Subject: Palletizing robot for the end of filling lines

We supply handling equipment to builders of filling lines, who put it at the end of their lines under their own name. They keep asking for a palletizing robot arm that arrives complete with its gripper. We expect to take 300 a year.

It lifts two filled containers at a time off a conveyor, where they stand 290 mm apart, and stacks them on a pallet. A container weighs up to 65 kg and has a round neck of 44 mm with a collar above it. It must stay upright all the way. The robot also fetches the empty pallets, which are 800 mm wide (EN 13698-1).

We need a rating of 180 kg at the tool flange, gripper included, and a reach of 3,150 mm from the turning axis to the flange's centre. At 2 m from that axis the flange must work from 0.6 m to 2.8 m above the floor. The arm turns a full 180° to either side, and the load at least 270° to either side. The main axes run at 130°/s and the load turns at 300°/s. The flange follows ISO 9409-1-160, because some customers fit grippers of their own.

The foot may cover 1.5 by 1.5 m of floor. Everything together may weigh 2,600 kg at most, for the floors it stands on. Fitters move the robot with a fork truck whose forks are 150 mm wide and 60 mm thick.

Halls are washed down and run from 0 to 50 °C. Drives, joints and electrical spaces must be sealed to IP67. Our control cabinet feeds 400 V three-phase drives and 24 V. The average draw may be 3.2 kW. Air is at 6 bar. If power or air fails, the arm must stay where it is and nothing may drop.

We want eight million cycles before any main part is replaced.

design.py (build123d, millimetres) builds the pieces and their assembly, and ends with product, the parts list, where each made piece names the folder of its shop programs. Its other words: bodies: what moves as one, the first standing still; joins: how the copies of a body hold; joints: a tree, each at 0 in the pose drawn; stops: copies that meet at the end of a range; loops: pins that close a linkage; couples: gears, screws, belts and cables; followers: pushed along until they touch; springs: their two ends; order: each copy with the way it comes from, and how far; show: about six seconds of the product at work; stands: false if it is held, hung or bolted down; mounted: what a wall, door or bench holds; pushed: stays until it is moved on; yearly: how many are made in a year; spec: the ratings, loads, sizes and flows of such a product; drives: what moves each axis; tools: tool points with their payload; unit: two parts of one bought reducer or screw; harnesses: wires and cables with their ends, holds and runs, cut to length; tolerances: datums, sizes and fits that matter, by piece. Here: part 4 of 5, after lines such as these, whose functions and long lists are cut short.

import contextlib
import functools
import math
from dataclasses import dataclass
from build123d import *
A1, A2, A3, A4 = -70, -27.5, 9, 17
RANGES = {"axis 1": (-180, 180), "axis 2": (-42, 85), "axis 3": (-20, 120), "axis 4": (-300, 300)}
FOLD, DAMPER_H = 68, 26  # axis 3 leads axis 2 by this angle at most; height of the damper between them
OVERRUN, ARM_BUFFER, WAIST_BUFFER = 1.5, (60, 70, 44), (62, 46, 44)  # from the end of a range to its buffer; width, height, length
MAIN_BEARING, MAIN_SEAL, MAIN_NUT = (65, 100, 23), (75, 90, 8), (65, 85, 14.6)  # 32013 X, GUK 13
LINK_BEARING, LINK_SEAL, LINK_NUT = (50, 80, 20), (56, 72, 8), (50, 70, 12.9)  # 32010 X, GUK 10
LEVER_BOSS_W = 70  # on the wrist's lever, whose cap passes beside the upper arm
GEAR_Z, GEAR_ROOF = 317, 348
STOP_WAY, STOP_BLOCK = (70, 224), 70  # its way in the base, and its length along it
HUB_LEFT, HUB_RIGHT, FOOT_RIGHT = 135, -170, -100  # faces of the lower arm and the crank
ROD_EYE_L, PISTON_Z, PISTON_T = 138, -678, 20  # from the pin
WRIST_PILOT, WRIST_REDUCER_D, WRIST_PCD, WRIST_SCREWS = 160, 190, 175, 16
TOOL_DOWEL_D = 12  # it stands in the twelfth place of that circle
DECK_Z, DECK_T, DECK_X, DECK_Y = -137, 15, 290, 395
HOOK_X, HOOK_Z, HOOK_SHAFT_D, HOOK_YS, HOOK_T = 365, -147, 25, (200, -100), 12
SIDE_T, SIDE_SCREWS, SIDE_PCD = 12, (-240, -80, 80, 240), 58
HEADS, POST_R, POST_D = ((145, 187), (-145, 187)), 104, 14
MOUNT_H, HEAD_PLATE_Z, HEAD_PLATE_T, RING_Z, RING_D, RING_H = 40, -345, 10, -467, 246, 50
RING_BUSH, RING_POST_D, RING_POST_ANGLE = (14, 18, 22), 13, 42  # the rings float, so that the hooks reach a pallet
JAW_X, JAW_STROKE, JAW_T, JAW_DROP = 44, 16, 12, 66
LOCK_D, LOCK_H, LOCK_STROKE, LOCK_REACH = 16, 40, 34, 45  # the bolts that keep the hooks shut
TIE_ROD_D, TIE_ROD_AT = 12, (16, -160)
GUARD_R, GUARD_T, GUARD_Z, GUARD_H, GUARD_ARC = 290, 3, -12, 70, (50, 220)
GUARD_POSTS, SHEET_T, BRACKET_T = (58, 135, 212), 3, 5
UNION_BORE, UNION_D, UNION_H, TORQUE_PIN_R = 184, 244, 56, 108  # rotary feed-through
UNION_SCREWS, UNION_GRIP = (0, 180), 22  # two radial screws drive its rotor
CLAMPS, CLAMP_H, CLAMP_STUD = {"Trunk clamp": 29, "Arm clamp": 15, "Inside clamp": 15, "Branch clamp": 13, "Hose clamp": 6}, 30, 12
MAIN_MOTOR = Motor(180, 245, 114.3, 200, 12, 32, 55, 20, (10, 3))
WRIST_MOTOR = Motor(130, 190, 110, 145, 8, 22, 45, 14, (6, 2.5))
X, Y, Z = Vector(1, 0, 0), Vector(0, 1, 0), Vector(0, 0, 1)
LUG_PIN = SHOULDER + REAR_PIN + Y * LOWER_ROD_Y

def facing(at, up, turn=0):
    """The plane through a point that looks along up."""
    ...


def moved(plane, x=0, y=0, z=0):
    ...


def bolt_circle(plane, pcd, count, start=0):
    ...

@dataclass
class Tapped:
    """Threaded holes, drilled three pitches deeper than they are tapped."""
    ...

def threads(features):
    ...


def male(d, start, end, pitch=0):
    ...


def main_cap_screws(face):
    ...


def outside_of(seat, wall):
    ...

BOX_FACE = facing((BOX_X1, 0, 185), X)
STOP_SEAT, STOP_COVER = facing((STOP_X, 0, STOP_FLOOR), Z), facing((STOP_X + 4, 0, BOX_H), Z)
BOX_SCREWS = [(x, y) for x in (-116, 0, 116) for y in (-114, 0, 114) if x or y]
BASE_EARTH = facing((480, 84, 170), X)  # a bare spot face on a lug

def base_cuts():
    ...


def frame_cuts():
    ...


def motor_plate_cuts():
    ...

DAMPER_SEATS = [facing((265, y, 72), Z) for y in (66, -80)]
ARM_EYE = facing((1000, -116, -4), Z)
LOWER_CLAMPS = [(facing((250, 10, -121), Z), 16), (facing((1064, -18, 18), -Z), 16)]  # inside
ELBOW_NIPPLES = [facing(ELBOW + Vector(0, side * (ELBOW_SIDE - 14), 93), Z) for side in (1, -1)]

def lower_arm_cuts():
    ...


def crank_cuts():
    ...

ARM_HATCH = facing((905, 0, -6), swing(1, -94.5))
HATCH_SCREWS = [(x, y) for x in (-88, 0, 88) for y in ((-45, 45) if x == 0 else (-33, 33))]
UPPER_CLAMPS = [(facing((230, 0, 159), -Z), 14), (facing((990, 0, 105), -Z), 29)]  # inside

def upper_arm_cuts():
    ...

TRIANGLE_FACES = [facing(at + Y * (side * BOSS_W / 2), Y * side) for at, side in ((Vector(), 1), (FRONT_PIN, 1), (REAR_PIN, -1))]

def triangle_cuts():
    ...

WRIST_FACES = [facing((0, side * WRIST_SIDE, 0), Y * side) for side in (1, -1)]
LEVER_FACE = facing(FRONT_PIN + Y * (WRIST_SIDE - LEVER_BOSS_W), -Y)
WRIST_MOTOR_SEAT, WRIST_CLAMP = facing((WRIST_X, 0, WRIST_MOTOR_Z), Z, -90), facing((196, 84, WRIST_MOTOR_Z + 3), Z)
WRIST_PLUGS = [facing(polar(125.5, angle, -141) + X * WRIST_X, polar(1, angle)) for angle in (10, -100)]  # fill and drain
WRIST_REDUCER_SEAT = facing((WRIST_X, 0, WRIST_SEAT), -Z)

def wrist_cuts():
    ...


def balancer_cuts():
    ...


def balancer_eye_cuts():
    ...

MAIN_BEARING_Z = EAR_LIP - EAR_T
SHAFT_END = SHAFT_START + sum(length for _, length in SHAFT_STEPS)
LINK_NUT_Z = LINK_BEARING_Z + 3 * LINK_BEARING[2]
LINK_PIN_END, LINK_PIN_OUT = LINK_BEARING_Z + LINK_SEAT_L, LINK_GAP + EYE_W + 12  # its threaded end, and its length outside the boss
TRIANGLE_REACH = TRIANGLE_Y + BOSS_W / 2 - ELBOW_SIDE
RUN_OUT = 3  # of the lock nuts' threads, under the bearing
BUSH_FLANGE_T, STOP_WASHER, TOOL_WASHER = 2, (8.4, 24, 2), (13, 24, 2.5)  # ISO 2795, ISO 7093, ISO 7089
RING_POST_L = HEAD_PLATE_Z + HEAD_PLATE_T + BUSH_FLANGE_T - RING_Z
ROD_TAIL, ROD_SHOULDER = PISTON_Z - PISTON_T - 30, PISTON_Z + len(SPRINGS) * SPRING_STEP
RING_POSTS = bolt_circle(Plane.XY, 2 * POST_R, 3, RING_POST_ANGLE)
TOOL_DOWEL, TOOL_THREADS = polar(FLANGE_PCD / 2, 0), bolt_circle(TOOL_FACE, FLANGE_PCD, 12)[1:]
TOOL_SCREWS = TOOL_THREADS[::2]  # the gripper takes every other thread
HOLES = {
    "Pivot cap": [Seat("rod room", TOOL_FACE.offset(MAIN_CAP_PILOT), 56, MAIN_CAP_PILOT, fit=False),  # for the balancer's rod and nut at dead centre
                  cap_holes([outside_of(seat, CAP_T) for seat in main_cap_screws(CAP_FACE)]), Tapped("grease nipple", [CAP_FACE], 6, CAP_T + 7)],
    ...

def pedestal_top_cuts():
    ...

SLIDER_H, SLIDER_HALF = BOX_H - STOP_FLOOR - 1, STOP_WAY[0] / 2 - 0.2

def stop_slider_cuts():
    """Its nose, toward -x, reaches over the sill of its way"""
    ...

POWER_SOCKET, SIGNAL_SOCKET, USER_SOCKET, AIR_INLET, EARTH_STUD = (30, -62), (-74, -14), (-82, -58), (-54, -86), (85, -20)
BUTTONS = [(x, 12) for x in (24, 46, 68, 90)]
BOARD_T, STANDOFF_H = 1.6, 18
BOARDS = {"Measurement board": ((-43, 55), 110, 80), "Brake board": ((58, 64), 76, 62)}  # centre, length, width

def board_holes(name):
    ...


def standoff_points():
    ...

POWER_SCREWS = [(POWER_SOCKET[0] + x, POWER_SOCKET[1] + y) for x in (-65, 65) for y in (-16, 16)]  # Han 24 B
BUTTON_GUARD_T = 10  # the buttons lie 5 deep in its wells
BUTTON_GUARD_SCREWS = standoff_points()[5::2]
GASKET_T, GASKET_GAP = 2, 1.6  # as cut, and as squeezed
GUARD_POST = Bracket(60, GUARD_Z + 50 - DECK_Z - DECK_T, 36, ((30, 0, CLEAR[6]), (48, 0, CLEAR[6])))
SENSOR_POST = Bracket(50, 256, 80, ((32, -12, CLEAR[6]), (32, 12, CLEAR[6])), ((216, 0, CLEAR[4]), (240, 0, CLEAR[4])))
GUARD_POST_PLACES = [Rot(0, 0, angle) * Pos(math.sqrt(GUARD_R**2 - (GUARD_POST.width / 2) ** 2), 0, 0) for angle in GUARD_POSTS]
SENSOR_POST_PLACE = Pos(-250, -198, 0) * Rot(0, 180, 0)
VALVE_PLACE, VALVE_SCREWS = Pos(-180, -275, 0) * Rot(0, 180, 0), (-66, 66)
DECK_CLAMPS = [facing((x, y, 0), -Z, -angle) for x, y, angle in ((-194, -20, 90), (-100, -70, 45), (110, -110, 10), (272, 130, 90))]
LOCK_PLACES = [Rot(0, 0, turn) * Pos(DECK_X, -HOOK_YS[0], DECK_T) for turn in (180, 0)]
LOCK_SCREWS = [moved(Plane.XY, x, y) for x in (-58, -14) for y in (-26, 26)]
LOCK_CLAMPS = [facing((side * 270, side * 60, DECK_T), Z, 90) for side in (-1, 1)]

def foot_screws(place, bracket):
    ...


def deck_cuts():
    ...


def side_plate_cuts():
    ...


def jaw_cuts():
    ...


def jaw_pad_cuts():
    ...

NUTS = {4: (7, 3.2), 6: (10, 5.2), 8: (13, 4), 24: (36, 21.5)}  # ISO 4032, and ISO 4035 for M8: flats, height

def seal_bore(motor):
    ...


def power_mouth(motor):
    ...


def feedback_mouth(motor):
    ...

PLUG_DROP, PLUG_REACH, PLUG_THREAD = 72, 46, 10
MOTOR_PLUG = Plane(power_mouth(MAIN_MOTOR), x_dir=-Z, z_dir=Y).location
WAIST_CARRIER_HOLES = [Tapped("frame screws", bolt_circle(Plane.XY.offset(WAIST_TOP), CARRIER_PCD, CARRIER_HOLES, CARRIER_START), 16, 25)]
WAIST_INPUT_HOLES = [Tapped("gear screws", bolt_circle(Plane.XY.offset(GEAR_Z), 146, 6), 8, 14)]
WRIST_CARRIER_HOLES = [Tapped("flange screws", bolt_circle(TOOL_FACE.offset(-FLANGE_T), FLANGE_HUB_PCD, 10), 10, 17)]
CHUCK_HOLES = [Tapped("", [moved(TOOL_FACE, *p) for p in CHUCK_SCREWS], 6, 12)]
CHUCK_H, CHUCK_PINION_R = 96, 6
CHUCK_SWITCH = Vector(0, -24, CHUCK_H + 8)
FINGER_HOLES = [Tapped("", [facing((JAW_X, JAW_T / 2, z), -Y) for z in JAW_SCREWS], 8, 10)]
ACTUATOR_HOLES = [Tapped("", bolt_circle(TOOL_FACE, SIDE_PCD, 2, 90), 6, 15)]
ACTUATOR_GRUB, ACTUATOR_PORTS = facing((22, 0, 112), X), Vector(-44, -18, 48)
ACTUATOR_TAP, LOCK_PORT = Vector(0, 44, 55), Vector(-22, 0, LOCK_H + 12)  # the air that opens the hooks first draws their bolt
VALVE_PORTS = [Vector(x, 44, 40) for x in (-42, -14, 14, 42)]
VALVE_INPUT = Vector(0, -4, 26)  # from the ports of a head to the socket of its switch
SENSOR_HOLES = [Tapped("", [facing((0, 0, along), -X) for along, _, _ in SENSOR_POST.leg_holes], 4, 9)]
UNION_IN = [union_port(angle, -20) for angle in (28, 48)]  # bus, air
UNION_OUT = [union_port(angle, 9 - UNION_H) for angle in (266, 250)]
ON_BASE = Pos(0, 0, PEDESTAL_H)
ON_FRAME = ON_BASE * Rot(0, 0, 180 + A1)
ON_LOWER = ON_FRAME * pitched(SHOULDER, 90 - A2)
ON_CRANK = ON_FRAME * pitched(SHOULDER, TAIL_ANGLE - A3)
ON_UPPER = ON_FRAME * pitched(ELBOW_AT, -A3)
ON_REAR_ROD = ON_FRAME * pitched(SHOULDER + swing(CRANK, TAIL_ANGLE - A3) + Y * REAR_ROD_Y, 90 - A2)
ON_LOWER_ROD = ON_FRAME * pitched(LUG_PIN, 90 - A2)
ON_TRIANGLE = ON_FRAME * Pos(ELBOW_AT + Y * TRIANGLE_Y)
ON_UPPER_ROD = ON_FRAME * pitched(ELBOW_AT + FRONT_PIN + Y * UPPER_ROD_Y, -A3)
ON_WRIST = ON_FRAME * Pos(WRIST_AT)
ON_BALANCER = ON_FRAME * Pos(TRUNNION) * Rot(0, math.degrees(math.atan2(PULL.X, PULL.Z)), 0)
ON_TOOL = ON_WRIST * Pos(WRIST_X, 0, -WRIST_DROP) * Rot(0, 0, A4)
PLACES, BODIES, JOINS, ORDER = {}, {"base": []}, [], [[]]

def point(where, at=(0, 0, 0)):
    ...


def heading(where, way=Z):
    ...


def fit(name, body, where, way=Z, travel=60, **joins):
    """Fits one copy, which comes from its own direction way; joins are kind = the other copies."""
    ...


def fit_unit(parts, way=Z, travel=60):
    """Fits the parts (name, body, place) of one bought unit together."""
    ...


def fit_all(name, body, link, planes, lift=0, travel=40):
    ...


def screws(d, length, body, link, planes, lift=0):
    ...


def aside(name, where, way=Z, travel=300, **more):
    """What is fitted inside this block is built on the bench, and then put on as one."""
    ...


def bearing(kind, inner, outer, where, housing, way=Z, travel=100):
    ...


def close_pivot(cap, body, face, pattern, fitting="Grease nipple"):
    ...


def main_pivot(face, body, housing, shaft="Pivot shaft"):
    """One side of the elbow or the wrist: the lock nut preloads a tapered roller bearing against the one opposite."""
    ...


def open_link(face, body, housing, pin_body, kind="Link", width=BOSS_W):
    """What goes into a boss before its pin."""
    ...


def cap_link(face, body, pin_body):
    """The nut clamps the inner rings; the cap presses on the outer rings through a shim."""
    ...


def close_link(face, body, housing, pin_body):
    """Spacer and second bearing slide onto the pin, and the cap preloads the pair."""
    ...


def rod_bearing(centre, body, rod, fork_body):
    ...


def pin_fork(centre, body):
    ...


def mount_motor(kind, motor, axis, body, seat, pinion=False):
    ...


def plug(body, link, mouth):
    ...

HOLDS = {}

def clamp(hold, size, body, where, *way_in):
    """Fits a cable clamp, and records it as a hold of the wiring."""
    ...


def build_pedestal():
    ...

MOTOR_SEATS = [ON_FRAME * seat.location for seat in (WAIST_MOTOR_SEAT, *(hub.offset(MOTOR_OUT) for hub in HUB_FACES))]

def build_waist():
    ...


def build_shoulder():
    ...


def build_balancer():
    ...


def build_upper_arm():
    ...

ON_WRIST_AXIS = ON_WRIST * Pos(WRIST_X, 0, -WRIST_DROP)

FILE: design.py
def build_wrist_and_linkage():
    lever = ON_WRIST * LEVER_FACE.location
    with aside("wrist", ON_WRIST, X):
        housing = fit("Wrist housing", "wrist", ON_WRIST)
        clamp("wrist", "Arm", "wrist", ON_WRIST * WRIST_CLAMP.location)
        for mouth in WRIST_PLUGS:
            plug("wrist", ON_WRIST, mouth)
        open_link(lever, "wrist", housing, "upper rod", "Rod", LEVER_BOSS_W)  # one double-row bearing, greased from the cap through the pin
        fit_unit([("Wrist reducer case", "wrist", ON_WRIST_AXIS), ("Wrist reducer carrier", "tool", ON_TOOL),
                  ("Wrist reducer input gear", "axis 4 rotor", ON_WRIST_AXIS * Rot(0, 0, -90))], -Z, 100)
        screws(8, 35, "wrist", ON_WRIST, bolt_circle(WRIST_REDUCER_SEAT, WRIST_PCD, WRIST_SCREWS), 18)
        flange = fit("Tool flange", "tool", ON_TOOL, -Z)
        screws(10, 25, "tool", ON_TOOL, HOLES["Tool flange"][0].planes)
        fit("Tool dowel", "tool", ON_TOOL * Pos(TOOL_DOWEL - Z * 12), -Z, press=flange)
        fit("Torque pin", "wrist", ON_WRIST_AXIS * Pos(-TORQUE_PIN_R, 0, -13), -Z, press=housing)
        mount_motor("Wrist", WRIST_MOTOR, "axis 4", "wrist", ON_WRIST * WRIST_MOTOR_SEAT.location)
    for face in WRIST_FACES:
        main_pivot(ON_WRIST * face.location, "wrist", housing)
        close_pivot("Pivot cap", "wrist", ON_WRIST * face.location, main_cap_screws)
    hub, front, rear = (ON_TRIANGLE * face.location for face in TRIANGLE_FACES)
    with aside("triangle and upper rod", ON_TRIANGLE, Y):
        triangle = fit("Elbow triangle", "triangle", ON_TRIANGLE)
        for face, body in ((hub, "upper arm"), (front, "upper rod"), (rear, "lower rod")):
            open_link(face, "triangle", triangle, body)
        with aside("upper rod", ON_UPPER_ROD, -Y, 120):
            rod = fit("Upper levelling rod", "upper rod", ON_UPPER_ROD)
            for name, face in (("Link pin", front), ("Lever pin", lever)):
                fit(name, "upper rod", face, -Z, 160, press=rod)
        close_link(front, "triangle", triangle, "upper rod")
    close_link(hub, "triangle", triangle, "upper arm")
    cap_link(lever, "wrist", "upper rod")
    lug = ON_FRAME * facing(LUG_PIN, Y).location
    with aside("lower rod", ON_FRAME, Y, turn={"at": point(rear), "axis": heading(ON_FRAME, Y), "angle": -8}):  # slid into the triangle, then swung into its fork
        rod = fit("Lower levelling rod", "lower rod", ON_LOWER_ROD)
        rod_bearing(lug, "lower rod", rod, "frame")
        fit("Link pin", "lower rod", rear, -Z, 160, press=rod)
    pin_fork(lug, "frame")
    close_link(rear, "triangle", triangle, "lower rod")


def build_head(number, at):
    plate_top = ON_TOOL * Pos(*at, HEAD_PLATE_Z + HEAD_PLATE_T)
    centre, posts = ON_TOOL * Pos(*at, 0), bolt_circle(Plane.XY, 2 * POST_R, 3, 30)
    with aside(f"head {number}", ON_TOOL, -Z, 100):
        fingers = [(f"jaw {number}{side}", plate_top * Rot(0, 0, turn)) for side, turn in (("a", 0), ("b", 180))]
        fit_unit([("Air gripper case", "tool", plate_top), ("Air gripper pinion", f"jaw pinion {number}", plate_top),
                  *[("Air gripper finger", body, where) for body, where in fingers]])
        fit("Head plate", "tool", centre * Pos(0, 0, HEAD_PLATE_Z), -Z)
        screws(6, 20, "tool", plate_top, CHUCK_HOLES[0].planes, HEAD_PLATE_T)
        for body, where in fingers:
            fit("Gripper jaw", body, where * facing((JAW_X, JAW_T / 2, 0), -Y).location, -Y)
            screws(8, 25, body, where, FINGER_HOLES[0].planes, JAW_T)
            pad = where * Pos(0, 0, -JAW_DROP - JAW_T)
            fit("Jaw pad", body, pad, -Z)
            screws(6, 20, body, pad, jaw_pad_cuts()[0].planes)
        for post in RING_POSTS:
            fit("Ring bush", "tool", plate_top * post.location, press=f"Head plate-{number}")
        fit_all("Upper post", "tool", plate_top, posts)
        screws(8, 20, "tool", plate_top, [facing(post.origin, -Z) for post in posts], HEAD_PLATE_T)
        floating = f"ring {number}"
        with aside(floating, ON_TOOL, -Z, 150):
            fit("Centring ring", floating, centre * Pos(0, 0, RING_Z))
            fit_all("Lower post", floating, centre, RING_POSTS, RING_Z)
        fit_all("Stop washer", floating, plate_top, RING_POSTS, BUSH_FLANGE_T)
        screws(8, 16, floating, plate_top, RING_POSTS, BUSH_FLANGE_T + STOP_WASHER[2])
        fit_all("Head mount", "tool", centre, posts, DECK_Z - MOUNT_H)
    screws(8, 45, "tool", centre, posts, DECK_Z + DECK_T)


HOOK_SIDES = [("rear hooks", ON_TOOL), ("front hooks", ON_TOOL * Rot(0, 0, 180))]
ON_DECK = ON_TOOL * Pos(0, 0, DECK_Z)
LOCKS = [(f"{side} lock", ON_DECK * where * Pos(-13, 0, LOCK_H / 2)) for side, where in zip(("rear", "front"), LOCK_PLACES)]


def build_gripper():
    with aside("gripper", ON_TOOL, -Z, 100):
        fit("Gripper deck", "tool", ON_DECK)
        sides = [half * facing((0, -DECK_Y, HOOK_Z), -Y).location for _, half in HOOK_SIDES]
        fit("Side plate", "tool", sides[0])
        screws(6, 25, "tool", sides[0], side_plate_cuts()[0].planes)
        shafts = []
        for body, half in HOOK_SIDES:
            axis = half * facing((-HOOK_X, 0, HOOK_Z), -Y).location
            drive = half * facing((-HOOK_X, -DECK_Y, HOOK_Z), Y, 180).location
            with aside(body, ON_TOOL, Y, 60):
                with aside(f"{body} weldment", axis):
                    shafts.append(fit("Hook shaft", body, axis))
                    hooks = [fit("Pallet hook", body, axis * Pos(0, 0, -y - HOOK_T / 2), Z * math.copysign(1, -y), 420, weld=shafts[-1]) for y in HOOK_YS]
                    fit("Hook tie rod", body, axis * Pos(*TIE_ROD_AT), travel=330, weld=hooks)  # MAG fillet welds
                fit_unit([("Swivel actuator case", "tool", drive), ("Swivel actuator hub", body, drive)], -Z, 180)
                fit("Set screw", body, drive * ACTUATOR_GRUB.offset(HOOK_SHAFT_D / 2 + 10 - 22).location)
        fit("Side plate", "tool", sides[1])
        seats = side_plate_cuts()[0].planes
        tab = seats.pop(1)
        screws(6, 25, "tool", sides[1], seats)
        fit("Side tab", "tool", sides[1] * tab.location)
        screws(6, 30, "tool", sides[1], [tab], BRACKET_T)
        for k, side in enumerate(sides):
            for x, shaft, length in ((-HOOK_X, k, 40), (HOOK_X, 1 - k, 25)):
                seat = side * Pos(x, 0, SIDE_T)
                with aside(f"hook bearing {k + 1}{'ab'[x > 0]}", seat, travel=40):
                    JOINS.append([bearing("Hook", HOOK_SIDES[shaft][0], "tool", seat, fit("Bearing flange", "tool", seat), -Z), shafts[shaft], "press"])
                screws(6, length, "tool", seat, HOLES["Bearing flange"][0].planes)
        for number, at in enumerate(HEADS, 1):
            build_head(number, at)
        fit("Sensor post", "tool", ON_DECK * SENSOR_POST_PLACE)
        screws(6, 16, "tool", ON_DECK, foot_screws(SENSOR_POST_PLACE, SENSOR_POST), BRACKET_T)
        fit("Pallet sensor", "tool", ON_DECK * SENSOR_POST_PLACE, X)
        screws(4, 10, "tool", ON_DECK * SENSOR_POST_PLACE, SENSOR_HOLES[0].planes, BRACKET_T)
        fit("Valve terminal", "tool", ON_DECK * VALVE_PLACE)
        screws(6, 20, "tool", ON_DECK * VALVE_PLACE, [moved(Plane.XY, x) for x in VALVE_SCREWS], 8)
        for (side, _), where, seat in zip(LOCKS, LOCK_PLACES, LOCK_CLAMPS):
            fit_unit([("Hook lock case", "tool", ON_DECK * where), ("Hook lock bolt", side, ON_DECK * where)], [X * -22, Z * 80])
            screws(6, 20, "tool", ON_DECK * where, LOCK_SCREWS, 8)
            clamp(side, "Hose", "tool", ON_DECK * seat.location)
        top = ON_DECK * Pos(0, 0, DECK_T)
        with aside("cable guard", ON_TOOL, travel=60):
            guard = fit("Cable guard", "tool", ON_TOOL * Pos(0, 0, GUARD_Z) * Rot(0, 0, GUARD_ARC[0]))
            for where in GUARD_POST_PLACES:  # MAG fillet welds
                fit("Guard post", "tool", top * where, -X, 20, weld=guard)
            fit("Guard end", "tool", PLACES["Cable guard"][0] * facing((GUARD_R, 0, 0), -Y).location, weld=guard)
        screws(6, 16, "tool", top, [p for where in GUARD_POST_PLACES for p in foot_screws(where, GUARD_POST)], BRACKET_T)
        for number, seat in enumerate(DECK_CLAMPS, 1):
            clamp(f"deck {number}", "Branch", "tool", ON_DECK * seat.location)
        fit("Gripper adapter", "tool", ON_TOOL)
        fit_unit([("Rotary union rotor", "tool", ON_TOOL), ("Rotary union stator", "wrist", ON_WRIST_AXIS)], travel=80)
        for seat in HOLES["Gripper adapter"][2].planes:
            screws(6, 35, "tool", ON_TOOL, [seat], UNION_GRIP)
    fit_all("Tool washer", "tool", ON_TOOL, TOOL_SCREWS, -DECK_Z)
    screws(12, 160, "tool", ON_TOOL, TOOL_SCREWS, TOOL_WASHER[2] - DECK_Z)


ON_PANEL = ON_BASE * BOX_FACE.offset(GASKET_GAP).location
PANEL_OUT, RING_TERMINAL_T, WASHER_T = Plane.XY.offset(SHEET_T), 0.8, 0.7
EARTH_SEAT = WASHER_T + NUTS[6][1]


def panel_in(at, depth=0):
    return facing((*at, -depth), -Z)


def draw_in_harness():
    """These clamps are shut round the harness on the bench, drawn into the arms with it, and screwed to the walls from outside."""
    ways = (("shoulder", 30, Z * 40, X * -200, Z * -400), ("below elbow", 30, Z * 200, (-300, 0, 400)), ("beyond elbow", 25, Z * 35, X * -240, Z * 150, (-400, 0, 400)), ("hatch", 40, X * -80, Z * 180))
    seats = [("lower arm", ON_LOWER, *at) for at in LOWER_CLAMPS] + [("upper arm", ON_UPPER, *at) for at in UPPER_CLAMPS]
    for (hold, length, *way), (body, link, seat, wall) in zip(ways, seats):
        clamp(hold, "Inside", body, link * seat.location, *way)
        screws(8, length, body, link, [outside_of(seat, wall)])


def build_electrics():
    """The earth screws go in dry, and their toothed washers lie on metal that was masked from the paint."""
    fit("Toothed washer", "base", ON_BASE * BASE_EARTH.location, travel=20)
    screws(6, 16, "base", ON_BASE, [BASE_EARTH], RING_TERMINAL_T + WASHER_T)
    fit("Connector gasket", "base", ON_BASE * BOX_FACE.location)
    with aside("connector plate", ON_PANEL, travel=80):
        fit("Connector plate", "base", ON_PANEL)
        fit_unit([(f"Power {part}", "base", ON_PANEL * Pos(*POWER_SOCKET, SHEET_T)) for part in ("socket", "hood")])
        screws(4, 12, "base", ON_PANEL, [moved(PANEL_OUT, *p) for p in POWER_SCREWS], 4)
        fit_all("Nut M4", "base", ON_PANEL, [panel_in(p) for p in POWER_SCREWS])
        for name, at, nut in (("Signal socket", SIGNAL_SOCKET, "Socket nut"), ("Signal socket", USER_SOCKET, "Socket nut"), ("Air inlet", AIR_INLET, "Inlet nut")):
            fit(name, "base", ON_PANEL * Pos(*at, SHEET_T))
            fit(nut, "base", ON_PANEL * panel_in(at).location)
        screws(6, 20, "base", ON_PANEL, [moved(PANEL_OUT, *EARTH_STUD)])
        fit("Toothed washer", "base", ON_PANEL * panel_in(EARTH_STUD).location, travel=20)
        fit("Earth nut", "base", ON_PANEL * panel_in(EARTH_STUD, WASHER_T).location)
        fit_all("Brake release button", "base", ON_PANEL, [moved(PANEL_OUT, *p) for p in BUTTONS])
        fit_all("Button nut", "base", ON_PANEL, [panel_in(p) for p in BUTTONS])
        fit_all("Standoff", "base", ON_PANEL, [panel_in(p) for p in standoff_points()])
        screws(4, 10, "base", ON_PANEL, [moved(PANEL_OUT, *p) for p in standoff_points() if p not in BUTTON_GUARD_SCREWS])
        fit("Button guard", "base", ON_PANEL * PANEL_OUT.location)
        screws(4, 20, "base", ON_PANEL, [moved(PANEL_OUT, *p) for p in BUTTON_GUARD_SCREWS], BUTTON_GUARD_T)
        for name, (centre, _, _) in BOARDS.items():
            where = ON_PANEL * panel_in(centre, STANDOFF_H).location
            fit(name, "base", where)
            screws(4, 10, "base", where, [moved(Plane.XY, *p) for p in board_holes(name)], BOARD_T)
        fit("Toothed washer", "base", ON_PANEL * panel_in(EARTH_STUD, EARTH_SEAT + RING_TERMINAL_T).location, travel=20)
        fit("Earth nut", "base", ON_PANEL * panel_in(EARTH_STUD, EARTH_SEAT + RING_TERMINAL_T + WASHER_T).location, travel=20)
    screws(6, 16, "base", ON_PANEL, [moved(PANEL_OUT, *p) for p in BOX_SCREWS])


def build_fittings():
    fit_all("Grease nipple", "lower arm", ON_LOWER, ELBOW_NIPPLES)
    fit("Arm eye bolt", "lower arm", ON_LOWER * ARM_EYE.location)
    fit_all("Damper", "lower arm", ON_LOWER, DAMPER_SEATS[1:])  # the left seat stays empty
    fit("Arm cover", "upper arm", ON_UPPER * ARM_HATCH.location)
    screws(6, 16, "upper arm", ON_UPPER, [moved(ARM_HATCH, *p) for p in HATCH_SCREWS], SHEET_T)


for stage in (build_pedestal, build_waist, build_shoulder, build_upper_arm, build_balancer, build_wrist_and_linkage, build_gripper, draw_in_harness, build_electrics, build_fittings):
    stage()


# ---------------------------------------------------------------- Materials, finishes and catalogue names

IRON, ALLOY_STEEL, C45, MILD_STEEL = "ductile iron", "alloy steel 42CrMo4", "steel C45", "mild steel S235"  # EN-GJS-500-7; 42CrMo4 tempered
ALUMINIUM, SHEET_STEEL, GEAR_STEEL = "aluminium 6061-T6", "steel DC01", "case-hardening steel 16MnCr5"
ORANGE, YELLOW, ANTHRACITE, GREY, BLACKENED = "#e5501a paint", "#f2ae12 paint", "#20242c paint", "#b9bbbd paint", "blackened steel"
MAIN_SERVO = "AC servo motor 180 mm, 400 V 6 kW continuous, 29 N m at 21 A, 80 N m peak, 84 V per 1000 rpm, 4500 rpm, with resolver, thermistor and 24 V brake 50 N m"
WRIST_SERVO = "AC servo motor 130 mm, 400 V 1.8 kW, 7 N m, 20 N m peak, 4500 rpm, with resolver, thermistor and 24 V brake 12 N m"
WAIST_REDUCER = "hollow cycloidal reducer RV-500C, ratio 37.34, 4900 N m, with main bearings and seal"
SHOULDER_REDUCER = "cycloidal reducer RV-500N, ratio 192.75, 4900 N m, with main bearings and seal"
WRIST_REDUCER = "cycloidal reducer RV-80N, ratio 81, 784 N m, with main bearings and seal"
AIR_GRIPPER = "rack and pinion air cylinder gripper, parallel, double-acting with closing spring and jaw switch, bore 63, 6 bar"
HOOK_LOCK = "pneumatic locking cylinder, bore 32, hardened bolt 16, spring extended"
ROTARY_UNION = "through-bore rotary union with slip ring: one air way 10 bar, four rings 24 V 2 A"
POWER_CONNECTOR = "heavy-duty connector set 24 B: bulkhead housing with gasket and locking lever, side-entry hood, six modules 830 V 40 A"
SWIVEL_ACTUATOR = "pneumatic vane swivel actuator with hollow shaft, 10 N m at 6 bar"


def made(folder, material, finish, threaded=()):
    return {"folder": folder, "material": material, "finish": finish, "threads": threaded}


def bought(name, finish=None, grams=None, threaded=(), material=C45):
    return {"bought": name, "finish": finish, "material": material, "grams": grams, "threads": threaded} if finish else {"bought": name}


def female(d, start, end, pitch=0):
    return [{**thread, "male": False} for thread in male(d, start, end, pitch)]


def link_thread(z):
    return male(LINK_NUT[0], z + LINK_NUT_Z - RUN_OUT, z + LINK_PIN_END, 1.5)


MAIN_THREAD = male(MAIN_NUT[0], MAIN_BEARING_Z + MAIN_BEARING[2] - RUN_OUT, SHAFT_END, 2)
SOCKET_THREAD = [{"male": True, "d": 30, "pitch": 1, "from": power_mouth(MAIN_MOTOR), "to": power_mouth(MAIN_MOTOR) + Y * PLUG_THREAD}]

PIECES = {
    "Pedestal foot": made("pedestal_foot", MILD_STEEL, ANTHRACITE),
    "Pedestal wall": made("pedestal_wall", MILD_STEEL, ANTHRACITE),
    "Pedestal top": made("pedestal_top", "structural steel S355", ANTHRACITE, threads(pedestal_top_cuts())),
    "Lifting lug": made("lifting_lug", MILD_STEEL, ANTHRACITE),
    "Stop dog": made("stop_dog", ALLOY_STEEL, BLACKENED),
    "Stop slider": made("stop_slider", ALLOY_STEEL, BLACKENED, threads(stop_slider_cuts())),
    "Stop cover": made("stop_cover", SHEET_STEEL, ANTHRACITE),
    "Waist pointer": made("waist_pointer", SHEET_STEEL, "zinc steel"),
    "Trunk bracket": made("trunk_bracket", MILD_STEEL, "zinc steel"),
    "Base": made("base", IRON, ORANGE, threads(base_cuts())),
    "Fork pocket": made("fork_pocket", IRON, YELLOW),
    "Frame": made("frame", IRON, ORANGE, threads(frame_cuts())),
    "Motor plate": made("motor_plate", IRON, ORANGE, threads(motor_plate_cuts())),
    "Lower arm": made("lower_arm", IRON, ORANGE, threads(lower_arm_cuts())),
    "Crank": made("crank", IRON, ORANGE, threads(crank_cuts())),
    "Upper arm": made("upper_arm", IRON, ORANGE, threads(upper_arm_cuts())),
    "Rear rod": made("rear_rod", IRON, ORANGE),
    "Lower levelling rod": made("lower_levelling_rod", IRON, ORANGE),
    "Upper levelling rod": made("upper_levelling_rod", IRON, ORANGE),
    "Elbow triangle": made("elbow_triangle", IRON, ORANGE, threads(triangle_cuts())),
    "Wrist housing": made("wrist_housing", "aluminium A356", ORANGE, threads(wrist_cuts())),
    "Balancer housing": made("balancer_housing", IRON, ORANGE, threads(balancer_cuts())),
    "Balancer lid": made("balancer_lid", IRON, ORANGE),
    "Balancer eye": made("balancer_eye", IRON, ORANGE, threads(balancer_eye_cuts())),
    "Balancer rod": made("balancer_rod", ALLOY_STEEL, "chrome", male(24, ROD_TAIL, ROD_TAIL + 35) + male(24, 7 - ROD_EYE_L, 32 - ROD_EYE_L)),
    "Balancer piston": made("balancer_piston", C45, BLACKENED),
    "Outer spring": made("outer_spring", "spring steel", BLACKENED),
    "Middle spring": made("middle_spring", "spring steel", BLACKENED),
    "Inner spring": made("inner_spring", "spring steel", BLACKENED),
    "Trunnion pin": made("trunnion_pin", ALLOY_STEEL, ORANGE, threads(HOLES["Trunnion pin"])),
    "Balancer pin": made("balancer_pin", ALLOY_STEEL, BLACKENED),
    "Pivot shaft": made("pivot_shaft", ALLOY_STEEL, BLACKENED, MAIN_THREAD),
    "Elbow shaft": made("elbow_shaft", ALLOY_STEEL, ORANGE, MAIN_THREAD + link_thread(TRIANGLE_REACH)),
    "Pivot cap": made("pivot_cap", C45, ORANGE, threads(HOLES["Pivot cap"])),
    "Elbow ring": made("elbow_ring", C45, ORANGE),
    "Link pin": made("link_pin", ALLOY_STEEL, ORANGE, link_thread(0) + threads(HOLES["Link pin"])),
    "Lever pin": made("lever_pin", ALLOY_STEEL, ORANGE, link_thread(0) + threads(HOLES["Lever pin"])),
    "Link spacer": made("link_spacer", C45, BLACKENED),
    "Link cap": made("link_cap", C45, ORANGE, threads(HOLES["Link cap"])),
    "Fork pin": made("fork_pin", ALLOY_STEEL, ORANGE, threads(HOLES["Fork pin"])),
    "Fork sleeve": made("fork_sleeve", ALLOY_STEEL, ORANGE),
    "Eye ring": made("eye_ring", C45, BLACKENED),
    "Crank journal": made("crank_journal", ALLOY_STEEL, BLACKENED),
    "Guide tube": made("guide_tube", ALUMINIUM, "aluminium"),
    "Centre gear": made("centre_gear", GEAR_STEEL, "steel"),
    "Waist pinion": made("waist_pinion", GEAR_STEEL, "steel"),
    "Tool flange": made("tool_flange", C45, BLACKENED, threads(HOLES["Tool flange"])),
    "Arm cover": made("arm_cover", SHEET_STEEL, ORANGE),
    "Hose bracket": made("hose_bracket", MILD_STEEL, ORANGE),
    "Connector plate": made("connector_plate", SHEET_STEEL, ORANGE),
    "Button guard": made("button_guard", ALUMINIUM, "aluminium"),
    "Connector gasket": made("connector_gasket", "rubber NBR", "black rubber"),
    "Measurement board": made("measurement_board", "FR4", "green plastic"),
    "Brake board": made("brake_board", "FR4", "green plastic"),
    "Gripper adapter": made("gripper_adapter", ALUMINIUM, "dark grey paint"),
    "Gripper deck": made("gripper_deck", ALUMINIUM, "aluminium", threads(deck_cuts())),
    "Side plate": made("side_plate", ALUMINIUM, GREY, threads(side_plate_cuts())),
    "Bearing flange": made("bearing_flange", ALUMINIUM, "aluminium"),
    "Hook shaft": made("hook_shaft", MILD_STEEL, "zinc steel"),
    "Pallet hook": made("pallet_hook", MILD_STEEL, "zinc steel"),
    "Hook tie rod": made("hook_tie_rod", MILD_STEEL, "zinc steel"),
    "Head plate": made("head_plate", ALUMINIUM, "aluminium"),
    "Gripper jaw": made("gripper_jaw", MILD_STEEL, "zinc steel", threads(jaw_cuts())),
    "Jaw pad": made("jaw_pad", MILD_STEEL, BLACKENED),
    "Upper post": made("upper_post", "stainless steel 303", "stainless steel", threads(HOLES["Upper post"])),
    "Head mount": made("head_mount", C45, BLACKENED),
    "Lower post": made("lower_post", "stainless steel 303", "stainless steel", male(8, -19, -2.5) + threads(HOLES["Lower post"])),
    "Centring ring": made("centring_ring", "acetal (POM)", "#2b2a30 plastic", threads(HOLES["Centring ring"])),
    "Cable guard": made("cable_guard", MILD_STEEL, GREY),
    "Guard post": made("guard_post", MILD_STEEL, GREY),
    "Guard end": made("guard_end", MILD_STEEL, GREY),
    "Side tab": made("side_tab", MILD_STEEL, GREY),
    "Sensor post": made("sensor_post", MILD_STEEL, GREY),
    "Main motor stator": bought(MAIN_SERVO, "#1c1c20 paint", 15000, SOCKET_THREAD),
    "Main motor rotor": bought(MAIN_SERVO, "steel", 6000),
    "Main motor brake": bought(MAIN_SERVO, BLACKENED, 3000),
    "Main motor resolver": bought(MAIN_SERVO, "copper", 200),
    "Main motor O-ring": bought(f"ORING {seal_bore(MAIN_MOTOR)}x3"),
    "Wrist motor stator": bought(WRIST_SERVO, "#1c1c20 paint", 6000),
    "Wrist motor rotor": bought(WRIST_SERVO, "steel", 2200),
    "Wrist motor brake": bought(WRIST_SERVO, BLACKENED, 1200),
    "Wrist motor resolver": bought(WRIST_SERVO, "copper", 200),
    "Wrist motor O-ring": bought(f"ORING {seal_bore(WRIST_MOTOR)}x3"),
    "Waist reducer case": bought(WAIST_REDUCER, ORANGE, 70000),
    "Waist reducer carrier": bought(WAIST_REDUCER, ORANGE, 84000, threads(WAIST_CARRIER_HOLES)),
    "Waist reducer input": bought(WAIST_REDUCER, "steel", 6000, threads(WAIST_INPUT_HOLES)),
    "Shoulder reducer case": bought(SHOULDER_REDUCER, BLACKENED, 22000),
    "Shoulder reducer carrier": bought(SHOULDER_REDUCER, BLACKENED, 33500),
    "Shoulder reducer input gear": bought(SHOULDER_REDUCER, "steel", 1700),
    "Wrist reducer case": bought(WRIST_REDUCER, BLACKENED, 4200),
    "Wrist reducer carrier": bought(WRIST_REDUCER, BLACKENED, 5200, threads(WRIST_CARRIER_HOLES)),
    "Wrist reducer input gear": bought(WRIST_REDUCER, "steel", 400),
    "Pivot bearing outer ring": bought("tapered roller bearing 32013 X, 65 x 100 x 23", "steel", 310),
    "Pivot bearing inner ring": bought("tapered roller bearing 32013 X, 65 x 100 x 23", "steel", 310),
    "Link bearing outer ring": bought("tapered roller bearing 32010 X, 50 x 80 x 20", "steel", 190),
    "Link bearing inner ring": bought("tapered roller bearing 32010 X, 50 x 80 x 20", "steel", 190),
    "Rod bearing outer ring": bought("sealed roller bearing SL04 5010 PP, 50 x 80 x 40", "steel", 380),
    "Rod bearing inner ring": bought("sealed roller bearing SL04 5010 PP, 50 x 80 x 40", "steel", 380),
    "Needle bearing outer ring": bought("needle bearing NA 4908 2RS, 40 x 62 x 22", "steel", 120),
    "Needle bearing inner ring": bought("needle bearing NA 4908 2RS, 40 x 62 x 22", "steel", 120),
    "Eye bearing outer ring": bought("sealed spherical roller bearing BS2-2208-2RS, 40 x 80 x 28", "steel", 290),
    "Eye bearing inner ring": bought("sealed spherical roller bearing BS2-2208-2RS, 40 x 80 x 28", "steel", 280),
    "Crank bearing outer ring": bought("sealed spherical roller bearing BS2-2211-2RS C3, 55 x 100 x 31", "steel", 500),
    "Crank bearing inner ring": bought("sealed spherical roller bearing BS2-2211-2RS C3, 55 x 100 x 31", "steel", 500),
    "Thrust washer": bought("PTFE-faced bronze thrust washer ISO 6525, 32 x 54 x 1.5", "phosphor bronze", 17, material="phosphor bronze"),
    "Balancer bush": bought("self-lubricating bronze bush with graphite plugs, 40 x 50 x 80", "phosphor bronze", 420, material="phosphor bronze"),
    "Rod wiper": bought("rod wiper seal in a steel case, 40 x 50 x 7", "black rubber", 15, material="rubber NBR"),
    "Hook bearing outer ring": bought("ball bearing 6004 2RS, 20 x 42 x 12", "steel", 35),
    "Hook bearing inner ring": bought("ball bearing 6004 2RS, 20 x 42 x 12", "steel", 35),
    "Pivot seal": bought("radial shaft seal 75 x 90 x 8", "black rubber", 25, material="rubber NBR"),
    "Link seal": bought("radial shaft seal 56 x 72 x 8", "black rubber", 20, material="rubber NBR"),
    "Tube seal": bought("radial shaft seal 90 x 110 x 12", "black rubber", 50, material="rubber NBR"),
    "Pivot lock nut": bought("self-locking nut GUK 13, M65 x 2, nylon insert", "steel", 200, female(65, 0, 12, 2)),
    "Link lock nut": bought("self-locking nut GUK 10, M50 x 1.5, nylon insert", "steel", 140, female(50, 0, 11, 1.5)),
    "Piston nut": bought("ISO7040 M24"),
    "Earth nut": bought("ISO4032 M6"),
    "Nut M4": bought("ISO4032 M4"),
    "Guide pin": bought("ISO2338 16x40"),
    "Tool dowel": bought(f"ISO2338 {TOOL_DOWEL_D}x24"),
    "Set screw": bought("ISO4026 M8x10"),
    "Frame eye bolt": bought("eye bolt DIN 580 M20", "zinc steel", 450, male(20, -30, 0)),
    "Arm eye bolt": bought("eye bolt DIN 580 M10, yellow zinc", "brass", 110, male(10, -17, 0)),
    "Grease nipple": bought("grease nipple DIN 71412 A M6", "zinc steel", 4, male(6, -6, 0)),
    "Pin nipple": bought("grease nipple DIN 71412 A M10", "zinc steel", 8, male(10, -6, 0)),
    "Flush nipple": bought("funnel grease nipple DIN 3405 A M10", "zinc steel", 5, male(10, -6, 0)),
    "Breather": bought("membrane breather plug M6, IP67", "nickel", 2, male(6, -6, 0)),
    "Oil plug": bought("screw plug DIN 908 M12 x 1.5 with sealing ring", "zinc steel", 15, male(12, -12, 0, 1.5)),
    "Damper": bought("polyurethane stop buffer 38 x 26 on a steel M10 stud", "#8a6a30 plastic", 60, male(10, -13, 0)),
    "Arm buffer": bought("polyurethane buffer block 60 x 70 x 44, 92 Shore A, steel foot for M10", "#8a6a30 plastic", 380, material="TPU"),
    "Waist buffer": bought("polyurethane buffer block 62 x 46 x 44, 92 Shore A, steel foot for M10", "#8a6a30 plastic", 260, material="TPU"),
    "Air gripper case": bought(AIR_GRIPPER, "#74767a paint", 1700, threads(CHUCK_HOLES), material=ALUMINIUM),
    "Air gripper finger": bought(AIR_GRIPPER, "steel", 280, threads(FINGER_HOLES)),
    "Swivel actuator case": bought(SWIVEL_ACTUATOR, "#2c2c30 paint", 900, threads(ACTUATOR_HOLES), material=ALUMINIUM),
    "Swivel actuator hub": bought(SWIVEL_ACTUATOR, BLACKENED, 500, threads([Tapped("", [ACTUATOR_GRUB], 8, 9.5)])),
    "Hook lock case": bought(HOOK_LOCK, "#74767a paint", 280, material=ALUMINIUM),
    "Hook lock bolt": bought(HOOK_LOCK, "steel", 140),
    "Valve terminal": bought("valve terminal, four bistable 5/2 solenoid valves 24 V 1 W, non-return valve and pressure switch in its inlet, three sensor inputs", "#55575c paint", 1100, material=ALUMINIUM),
    "Pallet sensor": bought("laser distance sensor 24 V 1 W, M8 socket", "#303034 paint", 70, threads(SENSOR_HOLES), material="zinc"),
    "Power socket": bought(POWER_CONNECTOR, "#8c9094 paint", 220, material=ALUMINIUM),
    "Power hood": bought(POWER_CONNECTOR, "#8c9094 paint", 320, material=ALUMINIUM),
    "Signal socket": bought("M23 feed-through socket, 12 pins, M20 x 1.5", "nickel", 70, male(20, -16, 0, 1.5)),
    "Socket nut": bought("panel nut M20 x 1.5", "nickel", 8, female(20, 0, 5, 1.5)),
    "Air inlet": bought("push-in bulkhead elbow for 6 mm hose, M16 x 1", "nickel", 35, male(16, -16, 0, 1)),
    "Inlet nut": bought("panel nut M16 x 1", "nickel", 6, female(16, 0, 5, 1)),
    "Brake release button": bought("push button switch IP67, normally open, 24 V 2 A, M12 x 1", "#202022 plastic", 9, male(12, -14, 0, 1)),
    "Standoff": bought("hexagon spacer M4 x 18, tapped through", "zinc steel", 4, female(4, 0, STANDOFF_H)),
    "Motor plug": bought("angled power plug, 6 pins 630 V 30 A for 6 mm2, coupling nut M30 x 1", "#1c1c20 paint", 200, female(30, 0, PLUG_THREAD, 1), material="zinc"),
    "Button nut": bought("panel nut M12 x 1", "nickel", 3, female(12, 0, 5, 1)),
    "Trunk clamp": bought(f"rubber-lined cable clamp {CLAMPS['Trunk clamp']} on an M8 stud", "zinc steel", 70, male(8, -CLAMP_STUD, 0)),
    "Arm clamp": bought(f"rubber-lined cable clamp {CLAMPS['Arm clamp']} on an M8 stud", "zinc steel", 55, male(8, -CLAMP_STUD, 0)),
    "Inside clamp": bought(f"rubber-lined cable clamp {CLAMPS['Inside clamp']} with an M8 nut", "zinc steel", 50, female(8, 0, CLAMP_STUD + 3)),
    "Cable transit": bought("split round cable transit grommet for a 68 hole, IP68, with a slit insert for each lead", "black rubber", 350, material="rubber EPDM"),
    "Branch clamp": bought(f"rubber-lined cable clamp {CLAMPS['Branch clamp']} on an M8 stud", "zinc steel", 45, male(8, -CLAMP_STUD, 0)),
    "Hose clamp": bought(f"rubber-lined cable clamp {CLAMPS['Hose clamp']} on an M8 stud", "zinc steel", 40, male(8, -CLAMP_STUD, 0)),
    "Nut M8": bought("ISO4035 M8"),
    "Torque pin": bought("ISO2338 10x100"),
    "Rotary union rotor": bought(ROTARY_UNION, "#2c2c30 paint", 1200, material=ALUMINIUM),
    "Rotary union stator": bought(ROTARY_UNION, "#2c2c30 paint", 1400, material=ALUMINIUM),
    "Toothed washer": bought("toothed lock washer DIN 6798 A 6.4", "zinc steel", 0.4),
    "Air gripper pinion": bought(AIR_GRIPPER, "steel", 12),
    "Link shim": bought("laminated shim ring 73 x 79.8 x 1, in leaves of 0.05", "steel", 6),
    "Ring bush": bought("sintered bronze flange bush ISO 2795, 14 x 18 x 22", "phosphor bronze", 17, material="phosphor bronze"),
    "Stop washer": bought("large washer ISO 7093, 8.4 x 24 x 2", "zinc steel", 6),
    "Tool washer": bought("ISO7089 M12"),
    "Taper plug": bought("taper plug DIN 906 M12 x 1.5", "zinc steel", 5, male(12, -8, 0, 1.5)),
    **{name: bought(name.replace("Screw", "ISO4762")) for name in PLACES if name.startswith("Screw M")},
    "Countersunk screw M6x16": bought("ISO10642 M6x16"),
    "Screw M20x80": bought("ISO4762 M20x80 8.8"),
}


# ---------------------------------------------------------------- Motion

POSE = {"axis 1": A1, "axis 2": A2, "axis 3": A3, "axis 4": A4}


def hinge(name, on, moves, where, way=Y, **more):
    return {"name": name, "type": "hinge", "on": on, "moves": moves, "at": point(where), "axis": heading(where, way), **more}


def axis(name, on, moves, where, way, **more):
    return hinge(name, on, moves, where, way, range=[limit - POSE[name] for limit in RANGES[name]], **more)


def loop(first, second, where, at):
    return {"between": [first, second], "at": point(where, at), "axis": heading(where, Y)}


def go(seconds, *angles, **others):
    move = {name: angle - POSE[name] for name, angle in zip(POSE, angles)}
    return {"move": move | {name.replace("_", " "): value for name, value in others.items()}, "seconds": seconds}


STOP_SLIDE, RING_STROKE = (STOP_WAY[1] - STOP_BLOCK) / 2 - WAIST_BUFFER[2], RING_POST_L - RING_BUSH[2]
JAWS = [(f"jaw {n}{side}", n, 2 * n - (side == "a"), ON_TOOL * Pos(*at, HEAD_PLATE_Z + HEAD_PLATE_T + 13), way)
        for n, at in enumerate(HEADS, 1) for side, way in (("a", X), ("b", -X))]
JOINTS = [
    axis("axis 1", "base", "frame", ON_FRAME * Pos(0, 0, 200), Z),
    # So that no parallelogram folds flat, the controller lets axis 3 lead axis 2 by FOLD, and lag it by the 70 degrees that give the full reach.
    # While crank and rear rod are less than 30 degrees apart, it halves axis 3's peak torque.
    # Buffers catch axes 1 to 3 just past both ends of their ranges, and a damper catches the arms where they close.
    # The buffers bear the drives' peak torque (10 and 16 MPa); after a hit at speed they are renewed.
    axis("axis 2", "frame", "lower arm", ON_LOWER, Y, after={"axis 3": 20 - A3}),
    axis("axis 3", "frame", "crank", ON_CRANK, Y, after={"axis 2": RANGES["axis 3"][1] - FOLD - A2}),
    hinge("elbow", "lower arm", "upper arm", ON_UPPER),
    hinge("rear rod", "crank", "rear rod", ON_REAR_ROD),
    hinge("lower rod", "frame", "lower rod", ON_LOWER_ROD),
    hinge("triangle", "upper arm", "triangle", ON_TRIANGLE),
    hinge("upper rod", "triangle", "upper rod", ON_UPPER_ROD),
    hinge("wrist", "upper arm", "wrist", ON_WRIST),
    axis("axis 4", "wrist", "tool", ON_TOOL, Z),
    hinge("balancer", "frame", "balancer", ON_BALANCER),
    hinge("piston", "balancer", "piston", ON_BALANCER, Z, type="slide", range=[-28, 167]),
    hinge("stop slider", "base", "stop slider", ON_BASE * STOP_SEAT.offset(SLIDER_H / 2).location, Y, type="slide", range=[-STOP_SLIDE, STOP_SLIDE]),
    hinge("centre gear", "frame", "centre gear", ON_FRAME * Pos(0, 0, GEAR_Z), Z),
    *[hinge(f"axis {k} rotor", "frame", f"axis {k} rotor", seat, Z) for k, seat in enumerate(MOTOR_SEATS, 1)],
    hinge("axis 4 rotor", "wrist", "axis 4 rotor", ON_WRIST * WRIST_MOTOR_SEAT.location, Z),
    *[hinge(body, "tool", body, half * Pos(-HOOK_X, 0, HOOK_Z), range=[0, 90], after={lock: LOCK_STROKE}) for (body, half), (lock, _) in zip(HOOK_SIDES, LOCKS)],
    *[hinge(body, "tool", body, where, -X, type="slide", range=[0, LOCK_STROKE]) for body, where in LOCKS],
    *[hinge(body, "tool", body, where, way, type="slide", range=[0, JAW_STROKE]) for body, _, _, where, way in JAWS],
    *[hinge(f"ring {n}", "tool", f"ring {n}", ON_TOOL * Pos(*at, HEAD_PLATE_Z), Z, type="slide", range=[0, RING_STROKE], holds_by="load") for n, at in enumerate(HEADS, 1)],
    *[hinge(f"jaw pinion {n}", "tool", f"jaw pinion {n}", where, Z) for _, n, _, where, _ in JAWS[::2]],
]

# ---------------------------------------------------------------- Wiring
# The rails come from the controller's cabinet, whose two stop channels cut the drives and the brake line:
#   400 V three-phase, one drive for each motor: 21 A (58 A peak) on axes 1 to 3, 5 A (14 A) on axis 4; power socket, motor leads
#   24 V 3 A for the brakes: power socket, brake board (controller's line or release buttons), two leads in each motor plug
#   24 V 0.2 A for the measurement board: first signal socket; resolvers and thermistors by four screened cables, RS-485 back
#   24 V 0.3 A and fieldbus for the gripper: second signal socket, slip ring, valve terminal, and from there the pallet sensor and the jaw switches
#   Air at 6 bar: inlet, rotary union, valve terminal, a pair of hoses to each gripper and swivel actuator, one hose on to each hook lock
# If the air fails, the non-return valve and the springs keep jaws and locks shut, and the pressure switch stops the robot.
# Through the waist the leads lie loose side by side, untwisted at axis 1 = 0, with 650 mm along the axis to take the turn.

PHASES = (("U", "brown"), ("V", "black"), ("W", "grey"), ("PE", "green-yellow"))
BUS = (("+24V", "brown", 0.3), ("BUS_A", "white", 0.05), ("GND", "blue", 0.3), ("BUS_B", "black", 0.05))  # pins 1 to 4 of IEC 61076-2-101
AXES = (1, 2, 3, 4)
ON_VALVES, ON_WRIST_MOTOR = ON_DECK * VALVE_PLACE, ON_WRIST * WRIST_MOTOR_SEAT.location


def end(on, by, where, at=(0, 0, 0), out=Z, pitch=0, **ways):
    """A harness's end, from a place and ways in a piece's own coordinates."""
    return {"on": on, "by": by, "at": point(where, at), **{k: heading(where, way) for k, way in (ways | {"out": out}).items()}} | ({"pitch": pitch} if pitch else {})


def led(where, *points):
    return [point(where, at) for at in points]


def covered(cover, *via):
    return {"via": list(via), "cover": cover}


def module(k):
    return end("Power socket-1", "ferrule", ON_PANEL, (POWER_SOCKET[0] + 14.7 * (k - 3.5), POWER_SOCKET[1], SHEET_T - 12), -Z, 7, row=Y)


def socket_rear(k, at):
    return end(f"Signal socket-{k}", "solder", ON_PANEL, (*at, SHEET_T - 16), -Z, 3, row=X)


def bus_cable(start, finish, prefix="", shift=0, **more):
    cores = [[prefix + net, str(pin), str(pin + shift), colour, amps] for pin, (net, colour, amps) in enumerate(BUS, 1)]
    return {"kind": "4x0.25 screened robot cable", "from": start, "to": finish, "cores": cores, **more}


def hose(start, finish, colour="blue"):
    return {"kind": f"PU hose 6x4 {colour}", "d": 6, "from": start, "to": finish}


def sensor_cable(start, finish):
    return {"kind": "sensor cable", "d": 4, "from": start, "to": finish, "amps": 0.1}


def motor_leads(k):
    size, amps = ("1.5", 5) if k == 4 else ("6", 21)
    wires = [[net if net == "PE" else f"{net}{k}", f"drive {k}.{pin}", f"motor {k}.{pin}", f"{size} mm2 flex 600 V {colour}", amps * (net != "PE")]
             for pin, (net, colour) in enumerate(PHASES, 1)]
    return wires + [[f"BRAKE{k}", f"brakes.{5 - k}", f"motor {k}.5", "0.5 mm2 flex 600 V red", 0.75], ["GND", f"brakes.{9 - k}", f"motor {k}.6", "0.5 mm2 flex 600 V blue", 0.75]]


def feedback_cable(k):
    nets = ("GND", f"PTC{k}", f"COS{k}", "MID", "MID", f"SIN{k}", "EXC_P", "EXC_N")
    colours = ("white", "brown", "green", "yellow", "grey", "pink", "blue", "red")
    return {"kind": "8x0.14 screened robot cable green", "from": f"resolver {k}", "to": f"feedback {k}",
            "cores": [[net, str(pin), str(pin), colour, 0.03] for pin, (net, colour) in enumerate(zip(nets, colours), 1)]}


def shoulder_runs(k, hold):
    """From the clamp over a gusset's window to the motor on that side."""

    def side(*points):
        return led(ON_FRAME, *[(x, y if k == 2 else HUB_LEFT + HUB_RIGHT - y, z) for x, y, z in points])

    return [
        covered("orange sleeve", hold, 250, *side((204, 315, 655), (235, 385, 640)), f"motor {k}"),
        [hold, 415, *side((194, 320, 672), (190, 400, 705), (197, 490, 734), (222, 555, 730)), f"feedback {k}"],
    ]


def arm_harness():
    ends = {"brakes": {"board": "Brake board-1", "ref": "J2"}, "user": socket_rear(2, USER_SOCKET),
            "air": end("Air inlet-1", "fitting", ON_PANEL, (*AIR_INLET, SHEET_T - 16), -Z),
            "motor 4": end("Wrist motor stator-1", "M17 6", ON_WRIST_MOTOR, power_mouth(WRIST_MOTOR), Y),
            "feedback 4": end("Wrist motor stator-1", "M12 8", ON_WRIST_MOTOR, feedback_mouth(WRIST_MOTOR), Y),
            "slip ring": end("Rotary union stator-1", "M12 4", ON_WRIST_AXIS * UNION_IN[0].location),
            "union": end("Rotary union stator-1", "fitting", ON_WRIST_AXIS * UNION_IN[1].location)}
    for k in AXES:
        ends |= {f"drive {k}": module(k), f"resolver {k}": {"board": "Measurement board-1", "ref": f"J{k + 1}", "keyed": f"marker {k}"}}
    for k, seat in enumerate(MOTOR_SEATS, 1):
        ends[f"motor {k}"] = end(f"Main motor stator-{k}", "M23 6", seat * MOTOR_PLUG, (PLUG_REACH, 0, PLUG_DROP), X) | {"drawn": f"Motor plug-{k}", "amps": 30, "mm2": 6, "keyed": f"marker {k}"}
        ends[f"feedback {k}"] = end(f"Main motor stator-{k}", "M12 8", seat, feedback_mouth(MAIN_MOTOR), Y, exit=X if k == 3 else -X)
    runs = [
        *[covered("ties", f"drive {k}", 250, "base") for k in AXES], *[[f"resolver {k}", 295, "base"] for k in AXES],
        covered("ties", "brakes", 295, "base"), ["user", 265, "base"], ["air", 260, "base"],
        ["base", 1020, *led(ON_BASE, (150, 0, 38), (30, 0, 70), (0, 0, 170), (0, 0, 360), (18, 0, 560)), "frame"],
        covered("braid", "frame", 615, *led(ON_FRAME, (130, 8, 825), (265, 10, 870)), "shoulder", 830, *led(ON_LOWER, (650, 0, -50)), "below elbow",
                630, *led(ON_LOWER, (1200, -5, 0)), *led(ON_UPPER, (0, 0, 50), (90, 0, 105)), "beyond elbow", 775, *led(ON_UPPER, (600, 0, 100)), "hatch",
                595, *led(ON_UPPER, (1200, 0, 25)), *led(ON_WRIST, (0, 8, -10), (100, 55, -62)), "wrist"),
        covered("orange sleeve", "frame", 645, *led(ON_FRAME, (-10, -8, 780), (-35, -22, 700), (0, -34, 620), (70, -50, 535), (125, -80, 460), (165, -130, 440)), "motor 1"),
        ["frame", 410, *led(ON_FRAME, (5, -12, 770), (-22, -22, 700), (0, -30, 600)), "feedback 1"],
        covered("ties", "frame", 295, *led(ON_FRAME, (68, 12, 775), (104, 17, 700)), "left of post", 410, *led(ON_FRAME, (112, 80, 495), (140, 180, 500), (194, 242, 548)), "left gusset"),
        covered("ties", "frame", 290, *led(ON_FRAME, (68, -8, 775), (104, -12, 700)), "right of post", 440, *led(ON_FRAME, (120, -70, 500), (130, -160, 495), (168, -225, 520), (196, -280, 550)), "right gusset"),
        *shoulder_runs(2, "left gusset"), *shoulder_runs(3, "right gusset"),
        covered("orange sleeve", "wrist", 355, *led(ON_WRIST, (330, 84, -60), (420, 55, -25), (430, 10, 10)), "motor 4"),
        ["wrist", 360, *led(ON_WRIST, (320, 86, -30), (395, 60, 40), (395, 10, 66)), "feedback 4"],
        ["wrist", 420, *led(ON_WRIST, (340, 88, -78), (440, 98, -150), (462, 106, -235)), "slip ring"],
        ["wrist", 405, *led(ON_WRIST, (320, 95, -82), (378, 128, -140), (392, 146, -230)), "union"],
    ]
    holds = ("base", "frame", "left of post", "right of post", "left gusset", "right gusset", "shoulder", "below elbow", "beyond elbow", "hatch", "wrist")
    return {"name": "Arm", "after": "Connector gasket-1", "ends": ends, "holds": {name: HOLDS[name] for name in holds}, "runs": runs,
            "wires": [wire for k in AXES for wire in motor_leads(k)],
            "cables": [*map(feedback_cable, AXES), bus_cable("user", "slip ring", "TOOL_"), hose("air", "union")]}


def panel_harnesses():
    """The short leads behind the connector plate, fitted on the bench."""
    bench = {"after": f"Screw M4x10-{len(PLACES['Screw M4x10'])}"}
    supply = {"name": "Brake supply", "ends": {"socket": module(5), "board": {"board": "Brake board-1", "ref": "J1"},
                                               "stud": end("Earth nut-1", "ring M6", ON_PANEL, (*EARTH_STUD, -EARTH_SEAT), -Y, row=-Z)},
              "runs": [covered("ties", "socket", 160, "board"), ["socket", 115, *led(ON_PANEL, (80, -70, -45)), "stud"]],
              "wires": [["+24V", "socket.1", "board.1", "0.75 mm2 red", 3], ["RELEASE", "socket.2", "board.2", "0.75 mm2 white", 3],
                        ["GND", "socket.3", "board.3", "0.75 mm2 blue", 3], ["PE", "socket.4", "stud.1", "6 mm2 flex green-yellow"]]}
    serial = {"name": "Serial line", "ends": {"socket": socket_rear(1, SIGNAL_SOCKET), "board": {"board": "Measurement board-1", "ref": "J1"}},
              "runs": [covered("twisted", "socket", 100, "board")],
              "wires": [[net, f"socket.{pin}", f"board.{pin}", f"0.25 mm2 {colour}", amps] for pin, (net, colour, amps) in enumerate(BUS, 1)]}
    buttons = [{"name": f"Release button {k}",
                "ends": {"button": end(f"Brake release button-{k}", "solder", ON_PANEL, (*at, SHEET_T - 20), -Z, 5, row=X),
                         "board": {"board": "Brake board-1", "ref": f"SW{k}", "keyed": f"marker {k}"}},
                "runs": [covered("twisted", "button", 125, *led(ON_PANEL, ((28, 40, 80, 90)[k - 1], 45, -62)), "board")],
                "wires": [["FUSED", "button.1", "board.1", "0.25 mm2 red", 0.75], [f"BRAKE{k}", "button.2", "board.2", "0.25 mm2 white", 0.75]]}
               for k, at in enumerate(BUTTONS, 1)]
    return [harness | bench for harness in (supply, serial, *buttons)]


def earth_harness():
    """Bonds the base to the cabinet's earth; each motor has an earth of its own."""
    return {"name": "Base earth", "after": "Connector gasket-1",
            "ends": {"socket": module(6), "base": end("Toothed washer-1", "ring M6", ON_BASE * BASE_EARTH.location, Z * WASHER_T, -X, row=Z)},
            "runs": [["socket", 150, "base"]], "wires": [["PE", "socket.1", "base.1", "6 mm2 flex green-yellow"]]}


def hose_pair(name, port, consumer, *via):
    ends = {"valve": end("Valve terminal-1", "fitting", ON_VALVES, VALVE_PORTS[port], Y, 14, row=Z), "drive": consumer}
    return {"name": name, "ends": ends, "holds": {stop: HOLDS[stop] for stop in via if isinstance(stop, str)},
            "runs": [["valve", *via, "drive"]], "cables": [hose("valve", "drive"), hose("valve", "drive", colour="black")]}


def head_harness(n, port, hold, lengths, *via):
    """A head's two hoses, and the cable of its jaw switch."""
    case, where = f"Air gripper case-{n}", PLACES["Air gripper case"][n - 1]
    harness = hose_pair(f"Head {n}", port, end(case, "fitting", where, (0, 0, CHUCK_H + 14), Z, 14, row=X), lengths[0], hold, lengths[1], *led(ON_TOOL, *via))
    harness["ends"] |= {"input": end("Valve terminal-1", "M8 4", ON_VALVES, VALVE_PORTS[port] + VALVE_INPUT, Y) | {"keyed": f"marker {n}"},
                        "switch": end(case, "M8 4", where, CHUCK_SWITCH, exit=-Y)}
    harness["runs"] += [["input", lengths[2], hold], [hold, lengths[3], *led(ON_TOOL, via[0]), "switch"]]
    harness["cables"].append(sensor_cable("input", "switch"))
    return harness


def lock_hose(k):
    (hold, _), (_, half) = LOCKS[k - 1], HOOK_SIDES[k - 1]
    ends = {"drive": end(f"Swivel actuator case-{k}", "fitting", PLACES["Swivel actuator case"][k - 1], ACTUATOR_TAP, Y),
            "lock": end(f"Hook lock case-{k}", "fitting", PLACES["Hook lock case"][k - 1], LOCK_PORT)}
    return {"name": hold.capitalize(), "ends": ends, "holds": {hold: HOLDS[hold]}, "cables": [hose("drive", "lock", "black")],
            "runs": [["drive", 345, *led(half, (-345, -290, -50), (-290, -150, -85)), hold, 310, *led(half, (-268, 90, -60), (-262, 165, -26)), "lock"]]}


def gripper_harnesses():
    swivels = [end(f"Swivel actuator case-{n}", "fitting", PLACES["Swivel actuator case"][n - 1], ACTUATOR_PORTS, -X, 14, row=Z) for n in (1, 2)]
    feeds = [{"name": name, "ends": {"union": end("Rotary union rotor-1", by, ON_TOOL * port.location), "valves": end("Valve terminal-1", by, ON_VALVES, (-66, y, 36), -X)},
              "runs": [["union", length, *led(ON_TOOL, (x, -215, -70), (x, y - 268, -135)), "valves"]], "cables": [cable]}
             for name, by, port, x, y, length, cable in (("Gripper bus", "M12 4", UNION_OUT[0], -15, -18, 230, bus_cable("union", "valves", "TOOL_")),
                                                 ("Gripper air", "fitting", UNION_OUT[1], -55, 18, 255, hose("union", "valves")))]
    sensor = {"name": "Pallet sensor", "ends": {"valves": end("Valve terminal-1", "M8 4", ON_VALVES, (66, 18, 36), X),
                                                "sensor": end("Pallet sensor-1", "M8 4", ON_DECK * SENSOR_POST_PLACE, (16, 0, 196), -Z)},
              "runs": [["valves", 180, *led(ON_TOOL, (-310, -245, -205)), "sensor"]], "cables": [sensor_cable("valves", "sensor")]}
    return [
        *feeds, sensor, lock_hose(1), lock_hose(2),
        hose_pair("Rear hooks", 3, swivels[0], 365, *led(ON_TOOL, (-222, -185, -205), (-222, -230, -245), (-230, -320, -230), (-265, -347, -175))),
        head_harness(2, 2, "deck 1", (220, 270, 195, 215), (-190, 80, -165), (-158, 160, -165)),
        head_harness(1, 1, "deck 2", (185, 410, 165, 365), (20, 60, -170), (120, 162, -165)),
        hose_pair("Front hooks", 0, swivels[1], 305, *led(ON_TOOL, (-90, -165, -175)), "deck 3", 330, *led(ON_TOOL, (240, -20, -168)), "deck 4", 260, *led(ON_TOOL, (268, 310, -166))),
    ]
